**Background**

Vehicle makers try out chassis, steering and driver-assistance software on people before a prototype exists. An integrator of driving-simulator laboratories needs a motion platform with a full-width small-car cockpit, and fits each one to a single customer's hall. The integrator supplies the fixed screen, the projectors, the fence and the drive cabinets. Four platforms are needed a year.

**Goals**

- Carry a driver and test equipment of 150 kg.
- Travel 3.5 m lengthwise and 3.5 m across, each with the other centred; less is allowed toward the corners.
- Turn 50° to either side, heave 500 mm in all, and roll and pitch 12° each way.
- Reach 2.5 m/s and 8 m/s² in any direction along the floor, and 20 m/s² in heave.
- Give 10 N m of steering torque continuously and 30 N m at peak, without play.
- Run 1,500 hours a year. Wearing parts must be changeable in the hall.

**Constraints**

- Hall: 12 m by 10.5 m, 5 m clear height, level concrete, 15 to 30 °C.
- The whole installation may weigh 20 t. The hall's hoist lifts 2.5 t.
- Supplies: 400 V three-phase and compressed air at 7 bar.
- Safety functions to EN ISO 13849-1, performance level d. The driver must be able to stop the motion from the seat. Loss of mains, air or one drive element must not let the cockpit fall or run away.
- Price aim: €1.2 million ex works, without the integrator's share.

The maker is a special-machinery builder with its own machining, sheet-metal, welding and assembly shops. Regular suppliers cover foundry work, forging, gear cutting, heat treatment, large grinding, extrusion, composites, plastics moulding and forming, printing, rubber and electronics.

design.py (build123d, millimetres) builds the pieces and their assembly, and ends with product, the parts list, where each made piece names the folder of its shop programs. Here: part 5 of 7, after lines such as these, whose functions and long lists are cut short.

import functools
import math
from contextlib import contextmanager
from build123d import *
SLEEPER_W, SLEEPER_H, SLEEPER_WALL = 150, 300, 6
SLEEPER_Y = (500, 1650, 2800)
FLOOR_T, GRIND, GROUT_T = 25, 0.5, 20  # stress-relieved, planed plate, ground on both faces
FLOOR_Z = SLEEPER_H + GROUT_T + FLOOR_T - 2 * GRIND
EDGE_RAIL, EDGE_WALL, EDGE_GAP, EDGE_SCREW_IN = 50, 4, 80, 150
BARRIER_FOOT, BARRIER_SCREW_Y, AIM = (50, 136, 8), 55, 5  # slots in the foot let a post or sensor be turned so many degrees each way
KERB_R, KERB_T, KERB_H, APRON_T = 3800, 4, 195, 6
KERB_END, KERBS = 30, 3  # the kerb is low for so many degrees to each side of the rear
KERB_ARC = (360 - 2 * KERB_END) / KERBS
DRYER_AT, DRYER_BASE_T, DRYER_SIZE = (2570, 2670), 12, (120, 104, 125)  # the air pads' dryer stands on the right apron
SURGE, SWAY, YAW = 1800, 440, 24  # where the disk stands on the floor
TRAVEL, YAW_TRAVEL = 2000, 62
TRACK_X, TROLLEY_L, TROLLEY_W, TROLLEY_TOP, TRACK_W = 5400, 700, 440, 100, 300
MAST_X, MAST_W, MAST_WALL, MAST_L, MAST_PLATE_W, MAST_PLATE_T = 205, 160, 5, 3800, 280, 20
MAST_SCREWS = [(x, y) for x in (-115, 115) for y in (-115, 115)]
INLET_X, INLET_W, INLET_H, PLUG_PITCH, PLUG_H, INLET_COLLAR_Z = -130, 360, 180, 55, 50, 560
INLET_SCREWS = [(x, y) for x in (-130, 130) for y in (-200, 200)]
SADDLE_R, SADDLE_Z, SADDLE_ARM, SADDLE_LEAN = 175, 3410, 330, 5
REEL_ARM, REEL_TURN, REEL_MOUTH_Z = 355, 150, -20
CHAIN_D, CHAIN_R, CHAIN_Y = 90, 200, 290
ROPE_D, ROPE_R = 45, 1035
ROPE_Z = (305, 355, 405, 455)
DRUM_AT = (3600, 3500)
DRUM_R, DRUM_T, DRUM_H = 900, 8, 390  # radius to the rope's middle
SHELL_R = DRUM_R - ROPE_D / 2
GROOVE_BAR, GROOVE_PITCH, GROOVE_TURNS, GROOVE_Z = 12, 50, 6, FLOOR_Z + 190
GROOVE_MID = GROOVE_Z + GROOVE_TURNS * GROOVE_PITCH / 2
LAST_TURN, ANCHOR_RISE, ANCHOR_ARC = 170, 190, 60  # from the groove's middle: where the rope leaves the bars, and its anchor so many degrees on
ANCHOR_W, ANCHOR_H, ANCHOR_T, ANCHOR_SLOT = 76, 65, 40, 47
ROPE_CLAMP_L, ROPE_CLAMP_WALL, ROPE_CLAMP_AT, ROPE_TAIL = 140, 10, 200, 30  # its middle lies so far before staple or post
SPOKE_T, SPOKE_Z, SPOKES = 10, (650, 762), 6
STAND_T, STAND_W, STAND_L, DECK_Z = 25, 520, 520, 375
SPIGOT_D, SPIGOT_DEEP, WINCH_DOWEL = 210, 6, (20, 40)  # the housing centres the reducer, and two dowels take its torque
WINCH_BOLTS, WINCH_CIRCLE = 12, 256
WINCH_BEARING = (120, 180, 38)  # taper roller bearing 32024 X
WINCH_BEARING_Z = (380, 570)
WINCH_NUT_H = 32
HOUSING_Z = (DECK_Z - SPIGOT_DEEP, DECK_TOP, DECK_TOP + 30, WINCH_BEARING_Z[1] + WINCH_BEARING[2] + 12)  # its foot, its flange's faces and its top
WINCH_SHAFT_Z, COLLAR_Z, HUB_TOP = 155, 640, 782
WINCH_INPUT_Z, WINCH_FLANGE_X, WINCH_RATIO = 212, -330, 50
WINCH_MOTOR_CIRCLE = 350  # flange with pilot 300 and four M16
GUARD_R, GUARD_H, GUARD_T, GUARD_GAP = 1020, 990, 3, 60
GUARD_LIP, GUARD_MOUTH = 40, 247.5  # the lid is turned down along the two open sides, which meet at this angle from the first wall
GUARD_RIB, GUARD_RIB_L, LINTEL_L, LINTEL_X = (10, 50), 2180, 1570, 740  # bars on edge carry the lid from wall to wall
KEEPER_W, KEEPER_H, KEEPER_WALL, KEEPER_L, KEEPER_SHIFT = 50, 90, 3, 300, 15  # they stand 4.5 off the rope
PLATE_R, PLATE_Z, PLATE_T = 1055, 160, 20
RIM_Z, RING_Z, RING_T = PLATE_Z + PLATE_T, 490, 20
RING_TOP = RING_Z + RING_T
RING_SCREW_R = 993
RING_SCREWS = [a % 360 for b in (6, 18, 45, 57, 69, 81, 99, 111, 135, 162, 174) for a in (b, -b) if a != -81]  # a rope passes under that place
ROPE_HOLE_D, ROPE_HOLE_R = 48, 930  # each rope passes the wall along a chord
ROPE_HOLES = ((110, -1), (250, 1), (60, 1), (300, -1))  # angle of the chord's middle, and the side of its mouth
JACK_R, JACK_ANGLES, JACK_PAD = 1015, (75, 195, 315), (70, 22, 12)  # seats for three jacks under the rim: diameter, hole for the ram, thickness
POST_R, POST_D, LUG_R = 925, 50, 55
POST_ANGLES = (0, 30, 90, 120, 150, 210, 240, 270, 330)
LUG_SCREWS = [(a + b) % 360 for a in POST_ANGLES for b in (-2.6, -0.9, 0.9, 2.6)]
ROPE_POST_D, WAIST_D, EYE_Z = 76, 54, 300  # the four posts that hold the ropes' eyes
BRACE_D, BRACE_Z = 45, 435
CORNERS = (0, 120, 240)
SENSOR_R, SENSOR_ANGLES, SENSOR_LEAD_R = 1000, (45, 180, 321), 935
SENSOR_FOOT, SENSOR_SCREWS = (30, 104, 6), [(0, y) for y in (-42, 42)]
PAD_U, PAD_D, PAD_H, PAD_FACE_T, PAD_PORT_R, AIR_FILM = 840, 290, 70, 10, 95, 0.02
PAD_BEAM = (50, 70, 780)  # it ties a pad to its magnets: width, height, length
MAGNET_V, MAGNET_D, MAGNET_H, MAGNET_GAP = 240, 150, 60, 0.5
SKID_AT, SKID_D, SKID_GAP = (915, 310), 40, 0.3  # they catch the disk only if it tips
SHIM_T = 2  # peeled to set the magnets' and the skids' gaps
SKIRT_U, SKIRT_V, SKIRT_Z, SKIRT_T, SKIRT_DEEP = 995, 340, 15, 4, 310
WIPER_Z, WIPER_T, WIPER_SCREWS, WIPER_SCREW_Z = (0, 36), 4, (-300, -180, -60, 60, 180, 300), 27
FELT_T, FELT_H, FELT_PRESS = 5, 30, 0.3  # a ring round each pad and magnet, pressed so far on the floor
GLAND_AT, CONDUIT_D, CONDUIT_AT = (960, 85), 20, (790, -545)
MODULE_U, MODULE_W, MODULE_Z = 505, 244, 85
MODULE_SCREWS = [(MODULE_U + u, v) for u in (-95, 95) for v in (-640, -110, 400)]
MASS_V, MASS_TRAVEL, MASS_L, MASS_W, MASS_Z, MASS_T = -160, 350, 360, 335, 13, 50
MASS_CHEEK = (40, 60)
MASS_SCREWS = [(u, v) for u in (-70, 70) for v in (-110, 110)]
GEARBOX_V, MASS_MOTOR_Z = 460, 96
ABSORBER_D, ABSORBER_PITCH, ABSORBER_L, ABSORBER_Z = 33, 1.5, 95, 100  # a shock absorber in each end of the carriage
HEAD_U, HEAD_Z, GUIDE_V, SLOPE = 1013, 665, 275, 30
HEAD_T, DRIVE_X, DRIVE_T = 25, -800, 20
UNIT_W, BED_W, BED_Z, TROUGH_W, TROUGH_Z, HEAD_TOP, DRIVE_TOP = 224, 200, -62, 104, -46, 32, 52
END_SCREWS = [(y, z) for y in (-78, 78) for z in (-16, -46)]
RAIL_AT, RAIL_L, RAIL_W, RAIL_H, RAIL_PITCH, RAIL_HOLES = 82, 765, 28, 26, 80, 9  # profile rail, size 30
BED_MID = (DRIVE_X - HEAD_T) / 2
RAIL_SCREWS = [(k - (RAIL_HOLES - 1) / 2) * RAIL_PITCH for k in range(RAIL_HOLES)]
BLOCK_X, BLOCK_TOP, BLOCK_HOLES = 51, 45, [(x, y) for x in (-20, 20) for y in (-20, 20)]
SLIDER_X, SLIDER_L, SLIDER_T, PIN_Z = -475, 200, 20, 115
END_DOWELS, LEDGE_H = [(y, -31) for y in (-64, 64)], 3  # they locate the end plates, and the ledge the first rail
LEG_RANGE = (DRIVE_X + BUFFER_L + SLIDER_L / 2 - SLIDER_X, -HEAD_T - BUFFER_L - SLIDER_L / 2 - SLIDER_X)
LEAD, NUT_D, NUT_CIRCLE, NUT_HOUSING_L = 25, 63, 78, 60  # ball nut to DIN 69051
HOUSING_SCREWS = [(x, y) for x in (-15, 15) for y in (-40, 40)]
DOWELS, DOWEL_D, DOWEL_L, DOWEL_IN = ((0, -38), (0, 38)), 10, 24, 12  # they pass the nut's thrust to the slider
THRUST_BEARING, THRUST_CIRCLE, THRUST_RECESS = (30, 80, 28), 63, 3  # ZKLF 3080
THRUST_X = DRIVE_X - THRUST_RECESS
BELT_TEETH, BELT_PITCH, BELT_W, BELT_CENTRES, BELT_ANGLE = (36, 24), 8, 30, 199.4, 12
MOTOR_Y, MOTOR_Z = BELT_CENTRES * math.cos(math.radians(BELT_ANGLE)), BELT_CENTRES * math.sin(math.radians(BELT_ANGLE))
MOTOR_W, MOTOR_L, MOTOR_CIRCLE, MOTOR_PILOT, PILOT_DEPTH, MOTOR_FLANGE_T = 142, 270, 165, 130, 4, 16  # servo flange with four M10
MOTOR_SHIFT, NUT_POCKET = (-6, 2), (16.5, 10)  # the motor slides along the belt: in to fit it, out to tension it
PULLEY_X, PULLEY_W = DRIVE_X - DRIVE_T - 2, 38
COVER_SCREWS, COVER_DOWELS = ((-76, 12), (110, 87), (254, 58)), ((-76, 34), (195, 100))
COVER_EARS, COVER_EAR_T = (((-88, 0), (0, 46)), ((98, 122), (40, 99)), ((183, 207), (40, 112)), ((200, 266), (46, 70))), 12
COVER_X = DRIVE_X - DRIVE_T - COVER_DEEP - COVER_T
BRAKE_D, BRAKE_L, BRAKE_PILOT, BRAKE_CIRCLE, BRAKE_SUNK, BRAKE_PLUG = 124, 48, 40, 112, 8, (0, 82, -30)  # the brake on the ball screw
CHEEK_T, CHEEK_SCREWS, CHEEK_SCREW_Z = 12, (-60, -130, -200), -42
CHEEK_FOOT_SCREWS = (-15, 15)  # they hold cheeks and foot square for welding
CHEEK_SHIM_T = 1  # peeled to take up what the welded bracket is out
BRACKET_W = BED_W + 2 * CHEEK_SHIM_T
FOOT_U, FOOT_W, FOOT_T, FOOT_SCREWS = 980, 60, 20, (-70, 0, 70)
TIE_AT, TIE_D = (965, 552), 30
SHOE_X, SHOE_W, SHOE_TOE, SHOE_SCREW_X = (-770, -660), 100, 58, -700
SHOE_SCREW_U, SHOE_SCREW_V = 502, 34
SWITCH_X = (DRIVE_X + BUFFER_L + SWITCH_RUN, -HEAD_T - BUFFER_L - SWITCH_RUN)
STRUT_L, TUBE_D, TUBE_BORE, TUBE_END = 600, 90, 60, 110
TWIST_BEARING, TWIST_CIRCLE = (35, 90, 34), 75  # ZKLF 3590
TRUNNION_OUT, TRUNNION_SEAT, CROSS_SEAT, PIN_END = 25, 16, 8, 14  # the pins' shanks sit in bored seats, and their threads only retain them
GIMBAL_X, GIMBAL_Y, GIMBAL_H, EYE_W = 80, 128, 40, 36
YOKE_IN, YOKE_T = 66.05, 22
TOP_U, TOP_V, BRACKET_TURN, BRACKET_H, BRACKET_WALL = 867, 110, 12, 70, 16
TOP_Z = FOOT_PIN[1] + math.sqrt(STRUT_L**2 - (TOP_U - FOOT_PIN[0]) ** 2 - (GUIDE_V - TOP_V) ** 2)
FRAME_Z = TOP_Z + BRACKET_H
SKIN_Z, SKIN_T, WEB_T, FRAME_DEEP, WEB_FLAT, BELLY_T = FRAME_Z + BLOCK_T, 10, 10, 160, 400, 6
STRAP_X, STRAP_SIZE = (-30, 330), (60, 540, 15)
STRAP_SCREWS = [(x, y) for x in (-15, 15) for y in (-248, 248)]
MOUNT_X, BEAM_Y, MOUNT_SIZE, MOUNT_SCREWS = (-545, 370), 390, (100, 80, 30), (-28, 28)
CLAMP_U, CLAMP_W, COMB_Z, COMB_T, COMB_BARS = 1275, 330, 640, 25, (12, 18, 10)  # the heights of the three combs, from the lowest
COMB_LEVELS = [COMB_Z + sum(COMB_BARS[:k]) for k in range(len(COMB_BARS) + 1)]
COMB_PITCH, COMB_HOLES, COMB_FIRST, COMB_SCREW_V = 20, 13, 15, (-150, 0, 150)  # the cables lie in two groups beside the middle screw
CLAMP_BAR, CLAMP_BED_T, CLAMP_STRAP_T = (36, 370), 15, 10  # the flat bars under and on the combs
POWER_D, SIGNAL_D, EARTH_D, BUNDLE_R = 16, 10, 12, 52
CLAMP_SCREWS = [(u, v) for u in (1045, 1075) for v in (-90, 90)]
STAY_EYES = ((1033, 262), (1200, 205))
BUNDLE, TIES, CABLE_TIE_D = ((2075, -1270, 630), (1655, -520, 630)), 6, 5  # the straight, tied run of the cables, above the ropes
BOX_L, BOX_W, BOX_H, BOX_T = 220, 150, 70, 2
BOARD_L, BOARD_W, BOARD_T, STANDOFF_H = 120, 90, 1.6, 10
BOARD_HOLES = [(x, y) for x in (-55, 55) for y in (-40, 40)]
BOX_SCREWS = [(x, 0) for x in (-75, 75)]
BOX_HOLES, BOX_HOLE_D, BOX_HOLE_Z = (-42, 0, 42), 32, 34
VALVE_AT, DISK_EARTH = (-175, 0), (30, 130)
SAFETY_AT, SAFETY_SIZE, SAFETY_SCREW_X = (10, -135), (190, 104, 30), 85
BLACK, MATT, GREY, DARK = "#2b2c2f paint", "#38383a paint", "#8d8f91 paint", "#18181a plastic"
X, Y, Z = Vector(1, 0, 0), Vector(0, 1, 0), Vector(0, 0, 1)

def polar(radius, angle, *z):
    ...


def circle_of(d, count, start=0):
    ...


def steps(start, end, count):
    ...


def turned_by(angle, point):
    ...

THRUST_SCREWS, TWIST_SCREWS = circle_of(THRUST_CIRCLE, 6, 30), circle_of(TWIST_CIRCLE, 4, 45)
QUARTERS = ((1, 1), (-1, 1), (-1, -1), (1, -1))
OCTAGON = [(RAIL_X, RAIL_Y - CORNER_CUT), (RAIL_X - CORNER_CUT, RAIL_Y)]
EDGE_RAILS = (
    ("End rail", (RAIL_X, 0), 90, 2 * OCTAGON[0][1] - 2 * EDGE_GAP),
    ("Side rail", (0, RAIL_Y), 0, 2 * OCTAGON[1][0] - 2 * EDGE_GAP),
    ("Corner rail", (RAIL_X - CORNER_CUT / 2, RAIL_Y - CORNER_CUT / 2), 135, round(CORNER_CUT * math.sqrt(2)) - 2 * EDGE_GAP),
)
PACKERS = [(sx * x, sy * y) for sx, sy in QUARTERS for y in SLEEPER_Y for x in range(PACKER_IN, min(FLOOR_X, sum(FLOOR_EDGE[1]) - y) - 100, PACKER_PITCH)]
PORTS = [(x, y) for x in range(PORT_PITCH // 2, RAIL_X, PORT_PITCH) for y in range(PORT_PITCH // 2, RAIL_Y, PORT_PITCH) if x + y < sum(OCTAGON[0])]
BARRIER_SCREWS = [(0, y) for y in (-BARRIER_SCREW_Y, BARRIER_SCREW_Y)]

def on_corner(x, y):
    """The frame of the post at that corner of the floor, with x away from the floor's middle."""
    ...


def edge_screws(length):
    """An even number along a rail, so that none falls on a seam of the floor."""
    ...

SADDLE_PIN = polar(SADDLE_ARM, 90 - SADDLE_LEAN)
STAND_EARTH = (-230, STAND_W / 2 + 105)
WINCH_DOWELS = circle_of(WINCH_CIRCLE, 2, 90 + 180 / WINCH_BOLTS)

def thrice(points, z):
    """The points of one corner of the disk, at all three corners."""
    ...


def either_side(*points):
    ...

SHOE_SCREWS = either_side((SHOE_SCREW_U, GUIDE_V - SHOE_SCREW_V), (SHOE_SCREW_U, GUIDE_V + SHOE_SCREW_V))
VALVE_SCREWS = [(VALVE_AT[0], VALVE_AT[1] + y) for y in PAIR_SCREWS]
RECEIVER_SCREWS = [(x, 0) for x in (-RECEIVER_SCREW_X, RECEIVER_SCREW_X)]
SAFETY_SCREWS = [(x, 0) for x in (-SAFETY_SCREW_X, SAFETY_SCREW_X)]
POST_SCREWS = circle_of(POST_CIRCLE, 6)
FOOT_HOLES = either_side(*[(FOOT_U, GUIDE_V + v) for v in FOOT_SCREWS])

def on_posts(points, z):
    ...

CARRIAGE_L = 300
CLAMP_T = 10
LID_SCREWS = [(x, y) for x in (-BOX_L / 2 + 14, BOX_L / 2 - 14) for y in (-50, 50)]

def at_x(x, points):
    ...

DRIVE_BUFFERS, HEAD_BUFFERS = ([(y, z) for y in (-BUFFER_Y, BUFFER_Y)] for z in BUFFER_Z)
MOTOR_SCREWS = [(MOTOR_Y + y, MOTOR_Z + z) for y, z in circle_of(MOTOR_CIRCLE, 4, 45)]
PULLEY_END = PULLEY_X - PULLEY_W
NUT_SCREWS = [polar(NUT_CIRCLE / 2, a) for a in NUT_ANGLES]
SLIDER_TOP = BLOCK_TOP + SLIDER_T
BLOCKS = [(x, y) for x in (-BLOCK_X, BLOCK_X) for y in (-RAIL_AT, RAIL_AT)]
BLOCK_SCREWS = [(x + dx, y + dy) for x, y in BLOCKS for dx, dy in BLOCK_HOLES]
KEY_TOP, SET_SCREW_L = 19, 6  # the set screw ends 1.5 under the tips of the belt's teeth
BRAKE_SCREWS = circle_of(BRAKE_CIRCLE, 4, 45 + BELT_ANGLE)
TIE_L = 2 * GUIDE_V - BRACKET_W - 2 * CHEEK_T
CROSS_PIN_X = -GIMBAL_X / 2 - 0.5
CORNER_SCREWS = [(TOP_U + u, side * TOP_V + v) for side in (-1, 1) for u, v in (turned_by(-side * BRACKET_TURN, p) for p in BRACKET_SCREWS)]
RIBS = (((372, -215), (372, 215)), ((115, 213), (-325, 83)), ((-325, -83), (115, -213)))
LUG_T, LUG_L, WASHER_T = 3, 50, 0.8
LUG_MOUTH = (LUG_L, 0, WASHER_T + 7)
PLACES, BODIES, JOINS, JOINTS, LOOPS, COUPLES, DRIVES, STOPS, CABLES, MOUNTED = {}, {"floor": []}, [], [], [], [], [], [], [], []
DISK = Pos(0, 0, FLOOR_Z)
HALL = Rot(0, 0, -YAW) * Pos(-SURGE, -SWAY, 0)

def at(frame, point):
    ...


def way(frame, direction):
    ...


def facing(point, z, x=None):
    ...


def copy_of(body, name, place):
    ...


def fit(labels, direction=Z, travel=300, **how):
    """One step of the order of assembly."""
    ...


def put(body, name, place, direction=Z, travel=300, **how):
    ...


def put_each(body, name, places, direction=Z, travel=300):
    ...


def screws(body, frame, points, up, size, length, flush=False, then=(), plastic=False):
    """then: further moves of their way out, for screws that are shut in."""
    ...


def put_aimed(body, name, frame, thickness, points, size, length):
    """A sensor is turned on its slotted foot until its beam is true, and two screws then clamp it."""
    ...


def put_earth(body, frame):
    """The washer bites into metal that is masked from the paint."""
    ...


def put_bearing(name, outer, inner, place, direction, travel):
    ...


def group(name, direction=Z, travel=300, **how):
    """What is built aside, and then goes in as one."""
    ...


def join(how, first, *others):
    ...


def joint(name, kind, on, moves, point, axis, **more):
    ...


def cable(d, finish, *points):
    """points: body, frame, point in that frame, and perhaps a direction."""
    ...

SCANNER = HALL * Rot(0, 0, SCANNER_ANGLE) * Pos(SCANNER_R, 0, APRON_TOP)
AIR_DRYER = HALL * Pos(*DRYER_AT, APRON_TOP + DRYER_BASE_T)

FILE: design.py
def lay_floor():
    # The bays between the sleepers are cast full of the foundation's concrete, which is left out
    # The packers are shimmed to one level by laser, and the plates are laid on them. The grout goes in port by port from the middle out, and runs 780 at most;
    # the air leaves by the next ports and over a form that stands on the aprons. Plugs and filled seams are lapped flush in place; the form and the filler are left out
    # The kerbs stand on the hall floor by anchored feet that are left off
    sleepers, aprons, plates = {}, {}, []
    for sx, sy in QUARTERS:
        sleepers[sx, sy] = [put("floor", name, HALL * Pos(sx, sy * y, SLEEPER_H / 2) * Rot(0, 0, 90 - 90 * sx)) for name, y in zip(("Long sleeper", "Middle sleeper", "Short sleeper"), SLEEPER_Y)]
        MOUNTED.extend(sleepers[sx, sy])
    put_each("floor", "Floor packer", [HALL * Pos(*p, SLEEPER_H) for p in PACKERS])
    for sx, sy in QUARTERS:
        turn_round = HALL * Pos(0, 0, SLEEPER_H) * Rot(0, 0, 90 - 90 * sx)
        aprons[sx, sy] = put("floor", "Apron", turn_round * (Pos() if sx == sy else Pos(0, 0, APRON_T) * Rot(180, 0, 0)))
        join("weld", aprons[sx, sy], *sleepers[sx, sy])
        plates.append(put("floor", "Floor plate A" if sx == sy else "Floor plate B", turn_round * Pos(0, 0, GROUT_T)))
    join("weld", aprons[-1, 1], put("floor", "Scanner stand", SCANNER))
    join("weld", aprons[1, 1], put("floor", "Dryer base", AIR_DRYER * Pos(0, 0, -DRYER_BASE_T)))
    join("glue", put("floor", "Grout bed", HALL * Pos(0, 0, SLEEPER_H), in_place="poured"), *plates, *[label for row in sleepers.values() for label in row])
    top = HALL * Pos(0, 0, FLOOR_Z)
    put_each("floor", "Grout plug", [top * Pos(sx * x, sy * y) for sx, sy in QUARTERS for x, y in PORTS], Z, 40)
    MOUNTED.append(put("floor", "Rear kerb", HALL * Rot(0, 0, -KERB_END), travel=600))
    MOUNTED.extend(put("floor", "Kerb", HALL * Rot(0, 0, KERB_END + KERB_ARC * k), travel=600) for k in range(KERBS))
    for name, (x, y), heading, length in EDGE_RAILS:
        for sx, sy in sorted({(sx * bool(x), sy * bool(y)) for sx, sy in QUARTERS}):
            rail = top * Pos(sx * x, sy * y, EDGE_RAIL / 2) * Rot(0, 0, heading * (sx * sy or 1)) * Pos(-length / 2, 0, 0)
            put("floor", name, rail)
            screws("floor", rail, [(d, 0, EDGE_WALL - EDGE_RAIL / 2) for d in edge_screws(length)], Z, 10, 25, then=[EDGE_RAIL * Z])
    # Each post's beams go to the next post but one, so the disk breaks one 500 or more before it can touch a rail. From there on the safety controller
    # holds its speed under a ramp that ends at the travel's end, by the winches' encoders and the disk's distance sensors: from 3 m/s it stops in 420 (40 ms, then 15 m/s2).
    posts = sorted((Vector(sx * x, sy * y) for x, y in OCTAGON for sx, sy in QUARTERS), key=lambda p: math.atan2(p.Y, p.X) % math.tau)
    for p in posts:
        put_aimed("floor", "Light barrier", top * on_corner(p.X, p.Y), BARRIER_FOOT[2], BARRIER_SCREWS, 8, 25)
    for a, b in zip(posts, posts[1:]):
        along = (b - a).normalized()
        out = along.cross(Z)
        beside = [(p + out * (EDGE_RAIL / 2 + 6) + 3 * Z, along) for p in (a + along * 120, b - along * 120)]
        ends = [(p + out * 19 + 35 * Z, along) for p in (a + along * 17, b - along * 17)]
        cable(5, RUBBER, *run("floor", top, ends[0], *beside, ends[1]))
    outward, r = HALL * Rot(0, 0, math.degrees(math.atan2(posts[0].Y, posts[0].X))), posts[0].length
    over_apron = [((x, 0, SLEEPER_H + APRON_T + 4), X) for x in (r + 150, KERB_R)]
    cable(5, RUBBER, *run("floor", outward, ((r + 32, 0, FLOOR_Z + 20), X), ((r + 65, 0, FLOOR_Z + 8), (1, 0, -0.6)), *over_apron, ((KERB_R + 30, 0, SLEEPER_H - 20), -Z), ((KERB_R + 30, 0, 10), -Z)))


TRACK = HALL * Pos(TRACK_X, 0, 0) * Rot(0, 0, 90)
TROLLEY = TRACK * Pos(SWAY, 0, 0)
INLET = TROLLEY * Pos(INLET_X, 0, TROLLEY_TOP)
TO_DISK = (at(DISK, BUNDLE[0]) - INLET.position).normalized()
SADDLE = Pos(INLET.position.X, INLET.position.Y, SADDLE_Z) * Rot(0, 0, math.degrees(math.atan2(-TO_DISK.Y, -TO_DISK.X))) * Pos(-SADDLE_R - BUNDLE_R, 0, 0)


def lay_carrier():
    # The trolley's own servo follows the sway, smoothed to 5 m/s2. The bundle leaves the disk's clamp level, 90 or more over the top rope, and rises from there to the saddle.
    # As the disk goes forward, it pulls the saddle after it on the reel's wire, 3.2 m at most; at any yaw the reel draws it back toward the trolley, between the rear ropes.
    # The saddle is listed with the trolley, at the top of its way
    rail, carriage = fit([copy_of("floor", "Trolley track", TRACK), copy_of("trolley", "Trolley", TROLLEY)])
    MOUNTED.append(rail)
    put("trolley", "Service connector", INLET)
    screws("trolley", INLET, [(*p, 10) for p in INLET_SCREWS], Z, 10, 25)
    foot = TROLLEY * Pos(MAST_X, 0, TROLLEY_TOP)
    head = foot * Pos(0, 0, MAST_L + 2 * MAST_PLATE_T)
    with group("mast"):
        plates = [put("trolley", "Mast plate", foot)]
        mast = put("trolley", "Mast", foot * Pos(0, 0, MAST_PLATE_T) * Rot(0, -90, 0))
        join("weld", mast, *plates, put("trolley", "Mast plate", head * Pos(0, 0, -MAST_PLATE_T)))
    for side in (-1, 1):
        screws("trolley", foot, [(x, y, MAST_PLATE_T) for x, y in MAST_SCREWS if side * y > 0], Z, 12, 45, then=[way(foot, side * 400 * Y)])
    put("trolley", "Spring reel", head)
    screws("trolley", head, [(*p, -MAST_PLATE_T) for p in MAST_SCREWS], -Z, 12, 45)
    put("trolley", "Cable saddle", SADDLE, way(SADDLE, -X), 400)
    cable(5, "steel", ("trolley", head, polar(REEL_ARM, REEL_TURN, REEL_MOUTH_Z)), ("trolley", SADDLE, (SADDLE_PIN[0], 0, SADDLE_PIN[1])))
    low, high = CHAIN_D / 2, CHAIN_D / 2 + 2 * CHAIN_R
    bend = [((TROLLEY_L, CHAIN_Y, low), X), ((TROLLEY_L + CHAIN_R, CHAIN_Y, low + CHAIN_R), Z), ((TROLLEY_L, CHAIN_Y, high), -X), ((MAST_X, CHAIN_Y, high), -X)]
    into_box = ("trolley", INLET, (0, INLET_W / 2, INLET_H - CHAIN_D / 2 - 10), -Y)
    cable(CHAIN_D, DARK, ("floor", TRACK, (-TRAVEL, CHAIN_Y, low), X), *run("trolley", TROLLEY, *bend), into_box)  # the energy chain, drawn as one hose
    # No guide holds the disk: it floats free in the plane, and the four ropes set its place. That plane is written as the trolley's slide and a turn-slide
    # on the trolley, though the trolley carries nothing of the disk, and its servo is therefore not listed as the sway's drive
    # Surge and sway each run through their travel with the other near the floor's middle; the corner rails cut off the square's corners
    centred = {"surge and yaw.slide": -SURGE, "surge and yaw.turn": -YAW}
    joint("sway", "slide", "floor", "trolley", at(TROLLEY, (0, 0, 60)), way(HALL, Y), range=[-TRAVEL - SWAY, TRAVEL - SWAY], after=centred)
    joint("surge and yaw", "turn-slide", "trolley", "disk", DISK.position, way(HALL, X), about=list(Z), range={"slide": [-TRAVEL - SURGE, TRAVEL - SURGE], "turn": [-YAW_TRAVEL - YAW, YAW_TRAVEL - YAW]})
    STOPS.extend({"joint": "sway", "at": end - SWAY, "between": [carriage, rail]} for end in (-TRAVEL, TRAVEL))


# Winches: name, quarter of the floor, and the post inside the disk that holds the rope's eye. Their ropes lie in the grooves from the lowest up.
WINCHES = (("front left", (-1, -1), 120), ("front right", (-1, 1), 240), ("rear left", (1, -1), 30), ("rear right", (1, 1), 330))


def rope_line(quarter, surge, sway):
    """A rope's free span on the floor, with the disk there: its heading from the drum to the disk, its length, and its hand (1 if it winds on the drum anticlockwise)."""
    sx, sy = quarter
    reach, hand = Vector(surge - sx * DRUM_AT[0], sway - sy * DRUM_AT[1]), -sx * sy
    lean = math.asin((ROPE_R - DRUM_R) / reach.length)
    return math.degrees(math.atan2(reach.Y, reach.X) + hand * lean), reach.length * math.cos(lean), hand


def winch_turn(quarter, surge, sway, yaw):
    """How far a drum turns while the disk goes from where it is drawn to that place on the floor."""
    (first, span, hand), (heading, length, _) = rope_line(quarter, SURGE, SWAY), rope_line(quarter, surge, sway)
    swing = math.radians((heading - first + 180) % 360 - 180)
    return math.degrees((hand * (span - length) + ROPE_R * (math.radians(yaw - YAW) - swing)) / DRUM_R + swing)


def rope_eye(k):
    """The frame of a rope's loop round its post, with x the way that the rope comes from its hole in the wall."""
    middle, mouth = ROPE_HOLES[k]
    post = Vector(polar(POST_R, WINCHES[k][2], EYE_Z))
    return DISK * facing(post, Z, post - Vector(turned_by(middle, (ROPE_HOLE_R - ROPE_D / 2, mouth * 200, EYE_Z))))

def lay_winch(k):
    name, quarter, post = WINCHES[k]
    heading, _, hand = rope_line(quarter, SURGE, SWAY)
    centre = HALL * Pos(quarter[0] * DRUM_AT[0], quarter[1] * DRUM_AT[1])
    frame = centre * Rot(0, 0, rope_line(quarter, 0, 0)[0])
    drum, rotor, up, ahead = f"{name} drum", f"{name} winch rotor", Z, way(frame, X)
    base = put("floor", "Winch base", frame)
    MOUNTED.append(base)
    sides = put_each("floor", "Winch side", [frame * Pos(0, y) for y in (35 - STAND_W / 2, STAND_W / 2 - 35)])
    join("weld", base, *sides)
    deck = put("floor", "Winch deck", frame * Pos(0, 0, DECK_Z))
    join("weld", deck, *sides)
    earth = frame * Pos(*STAND_EARTH, STAND_T) * Rot(0, 0, 90)
    put_earth("floor", earth)
    cable(EARTH_D, EARTH, ("floor", earth, LUG_MOUTH, X), ("floor", earth, (LUG_L + 60, 0, 5 - STAND_T), (1, 0, -1)))
    mount = frame * facing((WINCH_FLANGE_X, 0, WINCH_INPUT_Z), X, Y)
    with group(f"{name} gear motor", -ahead, 700):
        _, output, pinion = fit([copy_of("floor", "Winch reducer", frame), copy_of(drum, "Reducer output", frame), copy_of(rotor, "Reducer input", mount)])
        motor, shaft = fit([copy_of("floor", "Winch motor", mount), copy_of(rotor, "Winch motor shaft", mount)], -ahead, 150)
        screws("floor", mount, [(*p, -22) for p in circle_of(WINCH_MOTOR_CIRCLE, 4, 45)], -Z, 16, 45)
    join("press", deck, *put_each("floor", "Winch dowel", [frame * Pos(*p, DECK_Z - WINCH_DOWEL[1] / 2) for p in WINCH_DOWELS], up, 60))
    with group(f"{name} spindle", up, 300):
        housing = put("floor", "Winch housing", frame)
        low = put_bearing("Winch bearing", "floor", drum, frame * Pos(0, 0, WINCH_BEARING_Z[0]), -up, 60)
        put(drum, "Winch spacer", frame * Pos(0, 0, WINCH_BEARING_Z[0] + WINCH_BEARING[2]), up, 220)
        high = put_bearing("Winch bearing", "floor", drum, frame * Pos(0, 0, WINCH_BEARING_Z[1]), up, 70)
        join("press", housing, put("floor", "Winch seal", frame * Pos(0, 0, WINCH_BEARING_Z[1] + WINCH_BEARING[2]), up, 30), low[0], high[0])
        join("press", put(drum, "Winch shaft", frame, up, 500), low[1], high[1])
        put(drum, "Winch locknut", frame * Pos(0, 0, WINCH_BEARING_Z[0] - WINCH_NUT_H), -up, 240)
    screws("floor", frame, [(*p, HOUSING_Z[2]) for p in circle_of(WINCH_CIRCLE, WINCH_BOLTS)], Z, 20, 90)
    height = FLOOR_Z + ROPE_Z[k]
    leaves = heading + 90 * hand
    wound = abs(GROOVE_MID + hand * LAST_TURN - height) / GROOVE_PITCH * 360  # a turn and more stays on at the end of the travel
    anchor = centre * Rot(0, 0, leaves + hand * (wound + ANCHOR_ARC)) * Pos(SHELL_R, 0, GROOVE_MID + hand * ANCHOR_RISE)
    clamp_turn = math.degrees(ROPE_CLAMP_AT / DRUM_R)
    drum_clamp = anchor * Pos(-SHELL_R, 0, 0) * Rot(0, 0, -hand * clamp_turn) * Pos(SHELL_R + ROPE_D + ROPE_CLAMP_WALL, 0, 0) * Rot(0, 0, 90 * hand)
    with group(f"{name} drum", up, 400):
        hub = put(drum, "Drum hub", frame)
        spokes = [put(drum, "Drum spokes", frame * Pos(0, 0, z), side * up, 60) for z, side in zip(SPOKE_Z, (-1, 1))]
        shell = put(drum, "Drum shell", frame * Pos(0, 0, GROOVE_MID + hand * (ANCHOR_RISE + ANCHOR_W / 2 + 4 - DRUM_H / 2) - DRUM_H / 2), up, 400)
        phase = leaves - 360 * (height - GROOVE_PITCH / 2 - GROOVE_Z) / GROOVE_PITCH
        bars = [put(drum, "Drum groove bar", centre * Pos(0, 0, GROOVE_Z + n * GROOVE_PITCH) * Rot(0, 0, phase), up, 400) for n in range(GROOVE_TURNS)]
        join("weld", shell, *spokes, *bars, put(drum, "Rope anchor", anchor * Rot(90, 0, 0), way(anchor, X), 50))
        join("weld", shell, put(drum, "Drum clamp", drum_clamp, way(drum_clamp, -hand * Y), 150))
        join("weld", hub, *spokes)
    put(drum, "Drum cap", frame * Pos(0, 0, HUB_TOP))
    screws(drum, frame, [(0, 0, HUB_TOP + 15)], Z, 20, 50)
    guard = frame * Rot(0, 0, hand * GUARD_GAP + 112.5)  # two sides of the octagon stay open for the rope
    with group(f"{name} guard", up, 1000):
        walls = [put("floor", "Guard wall", guard * Rot(0, 0, a), way(guard, polar(1, a, 0)), 100) for a in (0, 135)]
        for wall, a in zip(walls, (0, 135)):
            for side in (guard * Rot(0, 0, a + turn_by) for turn_by in (-45, 0, 45)):
                place = side * Pos(GUARD_R - GUARD_T - KEEPER_H / 2, 0, GROOVE_MID - hand * KEEPER_SHIFT - KEEPER_L / 2) * Rot(0, -90, 0)
                join("weld", wall, put("floor", "Rope keeper", place, way(side, -X), 100))
        with group(f"{name} lid", up, 100):
            top = guard * Rot(0, 0, GUARD_MOUTH) * Pos(0, 0, GUARD_H)
            lid = put("floor", "Guard lid", top)
            for bar, x, length in (("Guard lintel", LINTEL_X, LINTEL_L), ("Guard rib", 0, GUARD_RIB_L), ("Guard lintel", -LINTEL_X, LINTEL_L)):
                join("weld", lid, put("floor", bar, top * Pos(x, -length / 2, -GUARD_RIB[1] / 2) * Rot(0, 0, 90), -up, 100))
        join("weld", lid, *walls)
    MOUNTED.extend(walls)  # the guard's feet are left off
    # The ropes tie each drum's turn to the disk's place, as winch_turn works it out; no couple can say that, so the drums are listed as free axes
    joint(f"{name} winch", "hinge", "floor", drum, at(frame, (0, 0, WINCH_BEARING_Z[1])), Z, range=[-360, 360])
    joint(f"{name} winch motor", "hinge", "floor", rotor, mount.position, ahead)
    COUPLES.append({"follows": f"{name} winch motor", "drive": f"{name} winch", "ratio": WINCH_RATIO, "between": [pinion, output], "unit": True})
    DRIVES.append({"joint": f"{name} winch", "by": [motor, shaft], "rated": 11900, "peak": 31000, "speed": 190, "brake": True})

    # The rope, of braided HMPE, comes with plain whipped ends, so it can be changed in place. One end goes through the drum's staple. The other goes over the floor,
    # round the disk's groove, through the wall and round a post. Each is clamped back on itself.
    r, over, half = ROPE_D / 2, ANCHOR_H + ROPE_D / 2, ROPE_CLAMP_L / 2
    on_drum = run(drum, drum_clamp, ((-half - ROPE_TAIL, -hand * r, 0), X), ((half, -hand * r, 0), X))
    on_drum += [(drum, anchor, (x, hand * y, 0), (dx, hand * dy, 0)) for x, y, dx, dy in ((over, 0, 0, 1), ((r + over) / 2, 55, -1, 0), (r, 0, 0, -1))]
    on_drum += run(drum, drum_clamp, ((half, hand * r, 0), -X), ((-half, hand * r, 0), -X))
    on_drum += [(drum, centre, polar(DRUM_R, leaves + hand * a, height + hand * a / 360 * GROOVE_PITCH), polar(1, leaves + hand * (a - 90), 0)) for a in steps(wound, 0, round(wound / 45))[:-1]]
    z, (middle, mouth) = ROPE_Z[k], ROPE_HOLES[k]
    first, enters = leaves - YAW, middle + mouth * math.degrees(math.acos(ROPE_HOLE_R / ROPE_R)) + mouth * 5
    wrap = (-hand * (enters - first)) % 360
    on_rim = [("disk", DISK, polar(ROPE_R, first - hand * a, z), polar(1, first - hand * (a + 90), 0)) for a in steps(0, wrap, 8)]
    through = [("disk", DISK * Rot(0, 0, middle), (ROPE_HOLE_R, mouth * v, z), (0, -mouth, 0)) for v in (430, 200)]
    eye, loop = rope_eye(k), (WAIST_D + ROPE_D) / 2
    clamped = lambda x, side: ((x - ROPE_CLAMP_AT, side * mouth * r, 0), side * X)
    round_post = [((loop * dx, mouth * loop * dy, 0), (dy, -mouth * dx, 0)) for dx, dy in ((0, 1), (1, 0), (0, -1))]
    at_post = run("disk", eye, clamped(-half, 1), clamped(half, 1), *round_post, clamped(half, -1), clamped(-half - ROPE_TAIL, -1))
    cable(ROPE_D, "#3d3d40 plastic", *on_drum, ("floor", centre, polar(DRUM_R, leaves, height), polar(1, heading, 0)), *on_rim, *through, *at_post)
    for x, finish in ((-20, ORANGE), (20, GREEN)):
        cable(32 if x < 0 else SIGNAL_D, finish, ("floor", mount, (x, 175, -425), Z), ("floor", mount, (6 * x, 190, -340), (x, 0, 10)), ("floor", mount, (11 * x, 60, -380), -Y), ("floor", mount, (11 * x, 10 - WINCH_INPUT_Z, -480), -Y))


ORANGE, GREEN, BLUE, EARTH, RUBBER, BRAID = "#f07c14 plastic", "#3f8f3a plastic", "#1f6fd0 plastic", "#7f9a2a plastic", "black rubber", "#6b625a steel"
LID = DISK * Pos(0, 0, RIM_Z + BOX_H + BOX_T) * Rot(180, 0, 0)


def lay_disk():
    bottom = put("disk", "Disk bottom", DISK * Pos(0, 0, PLATE_Z))
    rims = [put("disk", name, DISK * Rot(0, 0, a)) for name, a in (("Rim end", 0), ("Rim right", 0), ("Rim end", 180), ("Rim left", 0))]
    roped = [post for *_, post in WINCHES]
    posts = {a: put("disk", "Rope post" if a in roped else "Post", DISK * Rot(0, 0, a) * Pos(POST_R, 0, RIM_Z)) for a in POST_ANGLES}
    join("weld", bottom, *rims, *posts.values())
    join("weld", bottom, *put_each("disk", "Jack pad", [DISK * Pos(polar(JACK_R, a, PLATE_Z - JACK_PAD[2])) for a in JACK_ANGLES], -Z, 50))
    for k, rim in enumerate(rims):
        join("weld", rim, rims[k - 1])
    for corner in CORNERS:
        frame = DISK * Rot(0, 0, corner)
        brace = put("disk", "Brace", frame * Rot(0, 0, 60) * Pos(POST_R * math.sqrt(3) / 2, 11 - POST_R / 2, BRACE_Z) * Rot(0, 0, 90), travel=120)
        join("weld", brace, posts[corner + 30], posts[corner + 90])
        join("weld", bottom, put("disk", "Pad beam", frame * Pos(PAD_U, -PAD_BEAM[2] / 2, RIM_Z + PAD_BEAM[1] / 2) * Rot(0, 0, 90)))
        with group(f"skirt {corner // 120 + 1}", -Z, 200):
            skirt = put("disk", "Pad skirt", frame)
            join("press", skirt, *put_each("disk", "Clinch nut", [frame * facing((SKIRT_U - SKIRT_T, v, WIPER_SCREW_Z), -X) for v in WIPER_SCREWS], way(frame, -X), 10))
        join("weld", bottom, skirt)
    for corner in CORNERS:
        frame = DISK * Rot(0, 0, corner)
        put("disk", "Wiper", frame * Pos(SKIRT_U, 0, 0), way(frame, X), 20)
        screws("disk", frame, [(SKIRT_U + WIPER_T, v, WIPER_SCREW_Z) for v in WIPER_SCREWS], X, 4, 12)
        wing = frame * facing((GLAND_AT[0], -SKIRT_V, GLAND_AT[1]), -Y)
        put("disk", "Conduit gland", wing, way(wing, Z), 30)
        put("disk", "Conduit gland nut", wing * Pos(0, 0, -SKIRT_T - 5), way(wing, -Z), 20)
    for k, corner in enumerate(CORNERS, 1):
        frame, mass = DISK * Rot(0, 0, corner), f"mass {k}"
        put("disk", "Ball pin", frame * Pos(PAD_U, 0, PAD_H + AIR_FILM), -Z, 200)
        with group(f"air pad {k}", -Z, 200):
            face, pad = put("disk", "Pad face", frame * Pos(PAD_U, 0, AIR_FILM)), put("disk", "Air pad", frame * Pos(PAD_U, 0, AIR_FILM + PAD_FACE_T))
            join("glue", face, pad)
            join("clamp", put("disk", "Pad wiper", frame * Pos(PAD_U, 0, -FELT_PRESS), -Z, 50), pad)
            put("disk", "Air elbow", frame * Pos(PAD_U - PAD_PORT_R, 0, PAD_H + AIR_FILM), Z, 40)
        put_each("disk", "Magnet shim", [frame * Pos(*p, PLATE_Z - SHIM_T) for p in either_side((PAD_U, MAGNET_V))], -Z, 200)
        put_each("disk", "Skid shim", [frame * Pos(*p, PLATE_Z - SHIM_T) for p in either_side(SKID_AT)], -Z, 200)
        for side in (-1, 1):
            with group(f"magnet {2 * k + min(side, 0)}", -Z, 200):
                place = frame * Pos(PAD_U, side * MAGNET_V, MAGNET_GAP)
                core = put("disk", "Magnet core", place)
                join("glue", core, put("disk", "Magnet coil", place, -Z, 60))
                join("clamp", put("disk", "Magnet wiper", place * Pos(0, 0, -MAGNET_GAP - FELT_PRESS), -Z, 50), core)
        put_each("disk", "Skid", [frame * Pos(*p, SKID_GAP) for p in either_side(SKID_AT)], -Z, 200)
        screws("disk", frame, [(*p, RIM_Z + PAD_BEAM[1]) for p in either_side((PAD_U, MAGNET_V))], Z, 16, 120)
        screws("disk", frame, [(*p, RIM_Z) for p in either_side(SKID_AT)], Z, 8, 40)
        carriage = frame * Pos(MODULE_U, MASS_V)
        guide, slide, _ = fit([copy_of("disk", "Compensator guide", frame), copy_of(mass, "Compensator carriage", carriage), copy_of("disk", "Compensator motor", frame * Pos(MODULE_U + MODULE_W / 2, GEARBOX_V, MASS_MOTOR_Z))], -Z, 200)
        screws("disk", frame, [(*p, RIM_Z) for p in MODULE_SCREWS], Z, 8, 35)
        for end in (-1, 1):
            seat = carriage * facing((0, end * CARRIAGE_L / 2, ABSORBER_Z), end * Y, X)
            absorber = put(mass, "Shock absorber", seat, path=[list(way(seat, Z) * (ABSORBER_L + 15)), list(-200 * Z)])
            STOPS.append({"joint": f"compensator {k}", "at": end * MASS_TRAVEL, "between": [absorber, guide]})
        with group(mass, -Z, 200):
            block = put(mass, "Mass plate", carriage * Pos(0, 0, MASS_Z))
            join("weld", block, *put_each(mass, "Mass cheek", [carriage * Pos(side * (MASS_W - MASS_CHEEK[0] - 4) / 2, 10 - MASS_L / 2, MASS_Z + MASS_T + MASS_CHEEK[1] / 2) * Rot(0, 0, 90) for side in (-1, 1)]))
        screws(mass, carriage, [(*p, MASS_Z) for p in MASS_SCREWS], -Z, 12, 65, flush=True)
        joint(f"compensator {k}", "slide", "disk", mass, at(carriage, (0, 0, MODULE_Z + 25)), way(frame, Y), range=[-MASS_TRAVEL, MASS_TRAVEL])
        DRIVES.append({"joint": f"compensator {k}", "by": [guide, slide], "rated": 1300, "peak": 3800, "speed": 3000, "brake": True})
    for a in SENSOR_ANGLES:
        put_aimed("disk", "Floor sensor", DISK * facing(polar(SENSOR_R, a, PLATE_Z), -Z, polar(1, a, 0)), SENSOR_FOOT[2], SENSOR_SCREWS, 6, 25)

    deck = DISK * Pos(0, 0, RIM_Z)
    with group("control box"):
        box = put("disk", "Control box", deck)
        join("press", box, *put_each("disk", "Standoff", [deck * Pos(p) for p in BOARD_HOLES], -Z, 20))
        join("press", box, *put_each("disk", "Clinch nut", [deck * facing((*p, BOX_H - BOX_T), -Z) for p in LID_SCREWS], -Z, 10))
        for end in (-1, 1):
            put_each("disk", "Box grommet", [deck * facing((end * (BOX_L / 2 - BOX_T), y, BOX_HOLE_Z), end * X) for y in BOX_HOLES], end * X, 20)
        put("disk", "Pad control board", deck * Pos(0, 0, BOX_T + STANDOFF_H))
        screws("disk", deck, [(*p, BOX_T + STANDOFF_H + BOARD_T) for p in BOARD_HOLES], Z, 3, 8)
    screws("disk", deck, [(*p, BOX_T) for p in BOX_SCREWS], Z, 6, 16)
    put("disk", "Control box lid", LID)
    screws("disk", deck, [(*p, BOX_H + BOX_T) for p in LID_SCREWS], Z, 4, 8)
    put_earth("disk", deck * Pos(DISK_EARTH))
    put("disk", "Air receiver", DISK * Pos(*VALVE_AT, PLATE_Z), -Z, 200)
    screws("disk", deck * Pos(VALVE_AT), [(*p, 0) for p in RECEIVER_SCREWS], Z, 8, 35)
    put("disk", "Safety module", deck * Pos(SAFETY_AT))
    screws("disk", deck * Pos(SAFETY_AT), [(*p, 10) for p in SAFETY_SCREWS], Z, 6, 25, plastic=True)
    put("disk", "Air valve", deck * Pos(VALVE_AT))
    screws("disk", deck, [(*p, 10) for p in VALVE_SCREWS], Z, 6, 25)
    for corner in CORNERS:
        frame = DISK * Rot(0, 0, corner)
        put_each("disk", "Guide shoe", [frame * Pos(0, v) for v in (-GUIDE_V, GUIDE_V)])
        screws("disk", frame, [(*p, RIM_Z + 20) for p in SHOE_SCREWS], Z, 10, 35)

    for k, (_, mouth) in enumerate(ROPE_HOLES):
        under_brace = k >= 2
        put("disk", "Rope clamp", rope_eye(k) * Pos(-ROPE_CLAMP_AT, 0, 0), way(rope_eye(k), -mouth * Y) if under_brace else Z, 150 if under_brace else 300)
    put("disk", "Top ring", DISK * Pos(0, 0, RING_Z))
    screws("disk", DISK, [polar(RING_SCREW_R, a, RING_TOP) for a in RING_SCREWS], Z, 10, 40, flush=True)
    screws("disk", DISK, [polar(RING_SCREW_R, a, RING_TOP) for a in LUG_SCREWS], Z, 8, 35, flush=True)
    screws("disk", DISK, on_posts(POST_SCREWS, RING_TOP), Z, 6, 35, flush=True)
    for a, post in posts.items():
        join("press", post, put("disk", "Dowel", DISK * Pos(polar(POST_R, a, RING_Z - DOWEL_IN)), Z, 50))

    foot_top = RING_TOP + CLAMP_T
    with group("cable clamp"):
        foot = put("disk", "Clamp foot", DISK * Pos(0, 0, RING_TOP))
        arms = put_each("disk", "Clamp cheek", [DISK * Pos(0, side * (CLAMP_W + CLAMP_T) / 2) for side in (-1, 1)])
        join("weld", foot, *arms)
        join("weld", put("disk", "Clamp bed", DISK * Pos(CLAMP_U, 0, COMB_Z - CLAMP_BED_T)), *arms)
    screws("disk", DISK, [(*p, foot_top) for p in CLAMP_SCREWS], Z, 10, 30)
    for name, z in zip(("Outer comb", "Middle comb", "Top comb", "Clamp strap"), COMB_LEVELS):
        put("disk", name, DISK * Pos(CLAMP_U, 0, z))
    screws("disk", DISK, [(CLAMP_U, v, COMB_LEVELS[-1] + CLAMP_STRAP_T) for v in COMB_SCREW_V], Z, 8, 65, flush=True)
    for side in (-1, 1):
        inner, outer = (Vector(u, side * v, RING_TOP) for u, v in STAY_EYES)
        put("disk", "Clamp stay", DISK * facing(inner, Z, outer - inner))
        screws("disk", DISK, [inner + 40 * Z], Z, 10, 55)
        screws("disk", DISK, [outer + 40 * Z], Z, 10, 40)

    for k, corner in enumerate(CORNERS, 1):
        frame = DISK * Rot(0, 0, corner)
        with group(f"guide bracket {k}"):
            cheeks = []
            for v in (-GUIDE_V, GUIDE_V):
                foot = put("disk", "Guide foot", frame * Pos(FOOT_U, v, RING_TOP))
                cheeks += put_each("disk", "Guide cheek", [frame * Pos(0, v + side * (BRACKET_W + CHEEK_T) / 2) for side in (-1, 1)])
                for side in (-1, 1):
                    screws("disk", frame, [(FOOT_U + u, v + side * (BRACKET_W / 2 + CHEEK_T), RING_TOP + FOOT_T / 2) for u in CHEEK_FOOT_SCREWS], side * Y, 6, 25)
                join("weld", foot, *cheeks[-2:])
            join("weld", put("disk", "Guide tie", frame * Pos(TIE_AT[0], -TIE_L / 2, TIE_AT[1]) * Rot(0, 0, 90)), *cheeks[1:3])
        screws("disk", frame, [(*p, RING_TOP + FOOT_T) for p in FOOT_HOLES], Z, 10, 35)


LEGS = [(corner, side) for corner in CORNERS for side in (-1, 1)]


def leg_frame(corner, side):
    return DISK * Rot(0, 0, corner) * Pos(HEAD_U, side * GUIDE_V, HEAD_Z) * Rot(0, -SLOPE, 0)


def put_needles(body, host, frame, inside):
    """Two flanged needle bearings in a yoke, pressed in from between its cheeks."""
    for side in (-1, 1):
        path = [list(way(frame, -side * Y * 25)), list(way(frame, inside))]
        join("press", host, put(body, "Needle bearing", frame * facing((0, side * YOKE_IN, 0), -side * Y), path=path))


def lay_slider_unit(k, frame):
    slider, spindle, rotor = f"slider {k}", f"ball screw {k}", f"leg rotor {k}"
    up, out = way(frame, Z), way(frame, X)
    carriage, axis = frame * Pos(SLIDER_X, 0, 0), lambda x: frame * facing((x, 0, 0), X, Y)
    mount = frame * facing((DRIVE_X, MOTOR_Y, MOTOR_Z), -X, -Y)
    with group(f"slider unit {k}", Z, 700):
        bed = put("disk", "Guide bed", frame)
        # Each end plate is set true to the rails on a mandrel and its dowels' holes are reamed through it into the bed
        for x, away in ((DRIVE_X, -X), (-HEAD_T, X)):
            join("press", bed, *put_each("disk", "Dowel", [frame * facing(p, away) * Pos(0, 0, -DOWEL_IN) for p in at_x(x, END_DOWELS)], way(frame, away), 30))
        put_each("disk", "Rail", [frame * Pos(BED_MID, y) for y in (-RAIL_AT, RAIL_AT)], up, 60)
        screws("disk", frame, [(BED_MID + x, y, RAIL_H - 12) for x in RAIL_SCREWS for y in (-RAIL_AT, RAIL_AT)], Z, 8, 30)
        put_each(slider, "Rail block", [carriage * Pos(p) for p in BLOCKS], out, 600)
        put_each("disk", "Limit switch", [frame * Pos(x, -BED_W / 2, -10) for x in SWITCH_X], way(frame, -Y), 30)
        screws("disk", frame, [(x, -BED_W / 2 - 10, -10) for x in SWITCH_X], -Y, 5, 16)
        with group(f"spindle {k}", -out, 900):
            drive_plate = put("disk", "Drive plate", frame)
            put_each("disk", "Buffer", [frame * facing(p, X) for p in at_x(DRIVE_X, DRIVE_BUFFERS)], out, 30)
            with group(f"ball screw {k}", out, 170):
                shaft, nut = fit([copy_of(spindle, "Ball screw", axis(0)), copy_of(slider, "Ball nut", axis(SLIDER_X + NUT_HOUSING_L / 2))])
                housing = put(slider, "Nut housing", carriage, -out, 500)
                screws(slider, carriage, at_x(NUT_HOUSING_L / 2 + 14, NUT_SCREWS), X, 8, 30)
                put_bearing("Thrust bearing", "disk", spindle, axis(THRUST_X), -out, 150)
                put(spindle, "Screw locknut", axis(THRUST_X - 14), -out, 120)
            for y, z in THRUST_SCREWS:
                screws("disk", frame, [(THRUST_X + THRUST_BEARING[2], y, z)], X, 6, 40, then=[way(frame, (0, 5 * y, 5 * z))])
        screws("disk", frame, at_x(DRIVE_X - DRIVE_T + 11, END_SCREWS), -X, 10, 30)
        with group(f"head plate {k}", out, 60):
            put("disk", "Head plate", frame)
            _, inner = put_bearing("Head bearing", "disk", spindle, axis(2 - HEAD_T), -out, 40)
            put_each("disk", "Buffer", [frame * facing(p, -X) for p in at_x(-HEAD_T, HEAD_BUFFERS)], -out, 30)
        join("press", shaft, inner)
        screws("disk", frame, at_x(-11, END_SCREWS), X, 10, 35)
        with group(f"slider {k}", up, 100):
            put_needles(slider, put(slider, "Slider", carriage), carriage * Pos(0, 0, PIN_Z), 80 * Z)
        screws(slider, carriage, [(*p, SLIDER_TOP) for p in BLOCK_SCREWS], Z, 8, 30)
        screws(slider, carriage, [(*p, SLIDER_TOP - 9) for p in HOUSING_SCREWS], Z, 8, 25)
        # Once the nut runs true, the dowels' holes are reamed through slider and housing together
        join("press", housing, *put_each(slider, "Dowel", [carriage * Pos(*p, BLOCK_TOP - DOWEL_IN) for p in DOWELS], up, 110))
        motor, pinion = fit([copy_of("disk", "Leg motor", mount), copy_of(rotor, "Leg motor shaft", mount)], out, 80)
        screws("disk", frame, at_x(DRIVE_X + MOTOR_FLANGE_T, MOTOR_SCREWS), X, 10, 35)
        along_belt = (0, *polar(1, BELT_ANGLE))
        put_each("disk", "Nut M10", [frame * facing(p, -X, along_belt) for p in at_x(DRIVE_X - DRIVE_T + NUT_POCKET[1], MOTOR_SCREWS)], -out, 30)
        wheels = [put(spindle, "Screw pulley", axis(PULLEY_END), -out, 100), put(rotor, "Motor pulley", mount * Pos(0, 0, DRIVE_X - PULLEY_X), -out, 60)]
        join("press", wheels[0], shaft)  # shrunk on over its key
        put(rotor, "Set screw with thread lock", mount * facing((0, KEY_TOP + SET_SCREW_L, DRIVE_X - PULLEY_X + PULLEY_W / 2), Y), up, 20)
        belt = put("disk", "Toothed belt", frame, in_place="wound")  # it is endless, and slipped on with the motor slid in; the motor is then levered out and clamped
        join("press", drive_plate, *put_each("disk", "Dowel", [frame * facing(p, -X) * Pos(0, 0, -DOWEL_IN) for p in at_x(DRIVE_X - DRIVE_T, COVER_DOWELS)], -out, 30))
        # The cover is centred on the screw's end by a ring gauge, and its dowels' holes are reamed through it and the drive plate together
        put("disk", "Belt cover", frame, -out, 100)
        screws("disk", frame, at_x(DRIVE_X - DRIVE_T - COVER_EAR_T, COVER_SCREWS), -X, 6, 25)
        fit([copy_of("disk", "Screw brake", axis(COVER_X)), copy_of(spindle, "Screw brake hub", axis(COVER_X))], -out, 50)
        screws("disk", frame, at_x(COVER_X - BRAKE_L + BRAKE_SUNK, BRAKE_SCREWS), -X, 6, 50)
    screws("disk", frame, [(SHOE_SCREW_X, y, TROUGH_Z - 9) for y in (-SHOE_SCREW_V, SHOE_SCREW_V)], Z, 8, 25)
    for side in (-1, 1):
        put("disk", "Cheek shim", frame * Pos(0, side * (BED_W + CHEEK_SHIM_T) / 2), path=[list(way(frame, move)) for move in (-300 * X, 14 * side * Y, 400 * Z)])
        screws("disk", frame, [(x, side * (BRACKET_W / 2 + CHEEK_T), CHEEK_SCREW_Z) for x in CHEEK_SCREWS], side * Y, 10, 30)
    # The range runs from buffer to buffer. Past a limit switch the safety controller holds the speed under a ramp that ends at the buffer, or sets both brakes:
    # 15.1 kN on the screw and 13.6 kN in the motor. From 1550 mm/s downhill that takes 62 of delay, and 52 of braking under 8.3 kN or 83 under 15.9 kN.
    # The buffers only meet a creeping slider. If the belt breaks or jumps, the screw's encoder parts from the motor's, and the screw's brake holds the slider alone.
    # One slider can't use all of the range while the others stand: the six are kept within what the gimbals allow, which no range can say
    joint(f"leg {k}", "slide", "disk", slider, at(carriage, (0, 0, RAIL_H)), out, range=list(LEG_RANGE))
    joint(spindle, "hinge", "disk", spindle, at(frame, (DRIVE_X + 14, 0, 0)), out)
    joint(f"leg motor {k}", "hinge", "disk", rotor, mount.position, out)
    COUPLES.append({"follows": spindle, "drive": f"leg {k}", "ratio": -360 / LEAD, "between": [shaft, nut], "unit": True})
    COUPLES.append({"follows": f"leg motor {k}", "drive": spindle, "between": wheels[::-1], "belt": belt})
    # Weight and payload ask 3.7 kN of a slider at the lowest heave, 8.3 kN at the utmost tilt, and 19.5 kN at full acceleration from the middle.
    # The motor's 28 and 90 N m, through the belt's 1.5 and a lead of 25, give these forces at 90% efficiency.
    DRIVES.append({"joint": f"leg {k}", "by": [motor, pinion], "rated": 9500, "peak": 30500, "speed": 1550, "brake": True})

def lay_strut(k, corner, side):
    frame = leg_frame(corner, side) * Pos(SLIDER_X, 0, PIN_Z)
    bracket = DISK * Rot(0, 0, corner) * Pos(TOP_U, side * TOP_V, TOP_Z) * Rot(0, 0, -side * BRACKET_TURN)
    foot, head = frame.position, bracket.position
    line = (head - foot).normalized()
    tube, ends = f"strut {k}", []
    for point, inward, trunnion, ring, pivot in ((foot, line, way(frame, Y), f"foot ring {k}", f"foot rod {k}"), (head, -line, way(bracket, Y), f"head ring {k}", f"head rod {k}")):
        cross = trunnion.cross(inward).normalized()
        ends.append((point, inward, trunnion, cross, ring, pivot, facing(point, inward, cross), facing(point, cross.cross(trunnion), cross)))
    with group(f"strut {k}", way(frame, Z), 150):
        put(tube, "Strut tube", ends[0][6] * Pos(0, 0, TUBE_END + TWIST_BEARING[2]))
        for name, (point, inward, trunnion, cross, ring, pivot, eye, gimbal) in zip(("foot", "head"), ends):
            seat = eye * Pos(0, 0, TUBE_END) * (Rot(0, 0, ends[0][3].get_signed_angle(cross, inward) * -1) if name == "head" else Pos())
            with group(f"{name} pivot {k}", -inward, 60):
                pivot_rod = put(pivot, "Pivot rod", eye)
                join("press", pivot_rod, *[put(pivot, "Needle bearing", eye * facing((s * EYE_W / 2, 0, 0), s * X), s * cross, 30) for s in (-1, 1)])
                put_bearing("Twist bearing", tube, pivot, seat, inward, 80)
                put(pivot, "Strut locknut", eye * Pos(0, 0, TUBE_END + TWIST_BEARING[2] + 14) * Rot(180, 0, 0), inward, 40)
            screws(tube, seat, [(*p, 0) for p in TWIST_SCREWS], -Z, 8, 50)
            put(ring, "Gimbal ring", gimbal, -inward, 80)
            put(ring, "Cross pin", gimbal * facing((CROSS_PIN_X, 0, 0), -X), -cross, 100)
        with group(f"head bracket {k}", Z, 150):
            put_needles("cockpit", put("cockpit", "Head bracket", bracket), bracket, -120 * Z)
        for s in (-1, 1):
            put(f"head ring {k}", "Trunnion pin", bracket * facing((0, s * (GIMBAL_Y / 2 + TRUNNION_OUT), 0), s * Y), s * way(bracket, Y), 60)
    for s in (-1, 1):
        put(f"foot ring {k}", "Trunnion pin", frame * facing((0, s * (GIMBAL_Y / 2 + TRUNNION_OUT), 0), s * Y), s * way(frame, Y), 60)
    # The gimbals have no stops. In both channels the safety controller works out their angles from the six screws' encoders, a stop's length ahead,
    # and sets all brakes before one can come within 3 degrees of its metal: the foot's rod meets the slider's cheek 23 degrees of roll beyond where it stands.
    # The lowest heave takes 27 degrees of the foot's pitch, and up to there the strut's head stays clear of its guide.
    # These ranges are what the motion uses; past 10 degrees of pitch the foot's roll is cut back evenly, to 10 at 27
    joint(f"foot pitch {k}", "hinge", f"slider {k}", f"foot ring {k}", foot, ends[0][2], range=[-40, 27])
    joint(f"foot roll {k}", "hinge", f"foot ring {k}", f"foot rod {k}", foot, ends[0][3], range=[-20, 20])
    # The tube has a bearing unit at each end: the two share the strut's twist, and their preload's drag keeps the tube from spinning.
    joint(f"foot twist {k}", "hinge", f"foot rod {k}", tube, foot + line * (TUBE_END + TWIST_BEARING[2] / 2), line)
    joint(f"head twist {k}", "hinge", tube, f"head rod {k}", head - line * (TUBE_END + TWIST_BEARING[2] / 2), line)
    joint(f"head roll {k}", "hinge", f"head rod {k}", f"head ring {k}", head, ends[1][3], range=[-25, 25])
    if k == 1:
        joint("head pitch 1", "hinge", "head ring 1", "cockpit", head, ends[1][2], range=[-40, 45])
    else:
        LOOPS.extend({"between": [f"head ring {k}", "cockpit"], "at": list(at(bracket, (0, s * (YOKE_IN + 8), 0))), "axis": list(ends[1][2])} for s in (-1, 1))


def lay_top_frame():
    under, low = DISK * Pos(0, 0, SKIN_Z), DISK * Pos(0, 0, SKIN_Z - FRAME_DEEP)
    strap_screws = [(x + dx, y) for x in STRAP_X for dx, y in STRAP_SCREWS]
    with group("top frame", Z, 300):
        deck = put("cockpit", "Frame deck", under)
        join("weld", deck, *put_each("cockpit", "Cockpit mount", [under * Pos(x, y, SKIN_T) for x in MOUNT_X for y in (-BEAM_Y, BEAM_Y)]))
        blocks = put_each("cockpit", "Corner block", [DISK * Rot(0, 0, a) * Pos(0, 0, FRAME_Z) for a in CORNERS], -Z)
        webs = put_each("cockpit", "Frame web", [under * Rot(0, 0, a + 60) for a in CORNERS], -Z)
        ribs = put_each("cockpit", "Frame rib", [under * facing((Vector(p) + Vector(q)) / 2, Z, Vector(q) - Vector(p)) for p, q in RIBS], -Z)
        join("weld", deck, *blocks, *webs, *ribs)
        for k, block in enumerate(blocks):
            join("weld", block, webs[k - 1], webs[k])
        with group("belly", -Z, 300):
            belly = put("cockpit", "Frame belly", low)
            join("press", belly, *put_each("cockpit", "Clinch nut M6", [low * Pos(*p, BELLY_T) for p in strap_screws], Z, 10))
        join("weld", belly, *blocks, *webs, *ribs)
        put_each("cockpit", "Frame strap", [low * Pos(x, 0, -STRAP_SIZE[2]) for x in STRAP_X], -Z, 50)
        screws("cockpit", low, [(*p, -STRAP_SIZE[2]) for p in strap_screws], -Z, 6, 30)
    screws("cockpit", DISK, thrice(CORNER_SCREWS, SKIN_Z), Z, 12, 70)
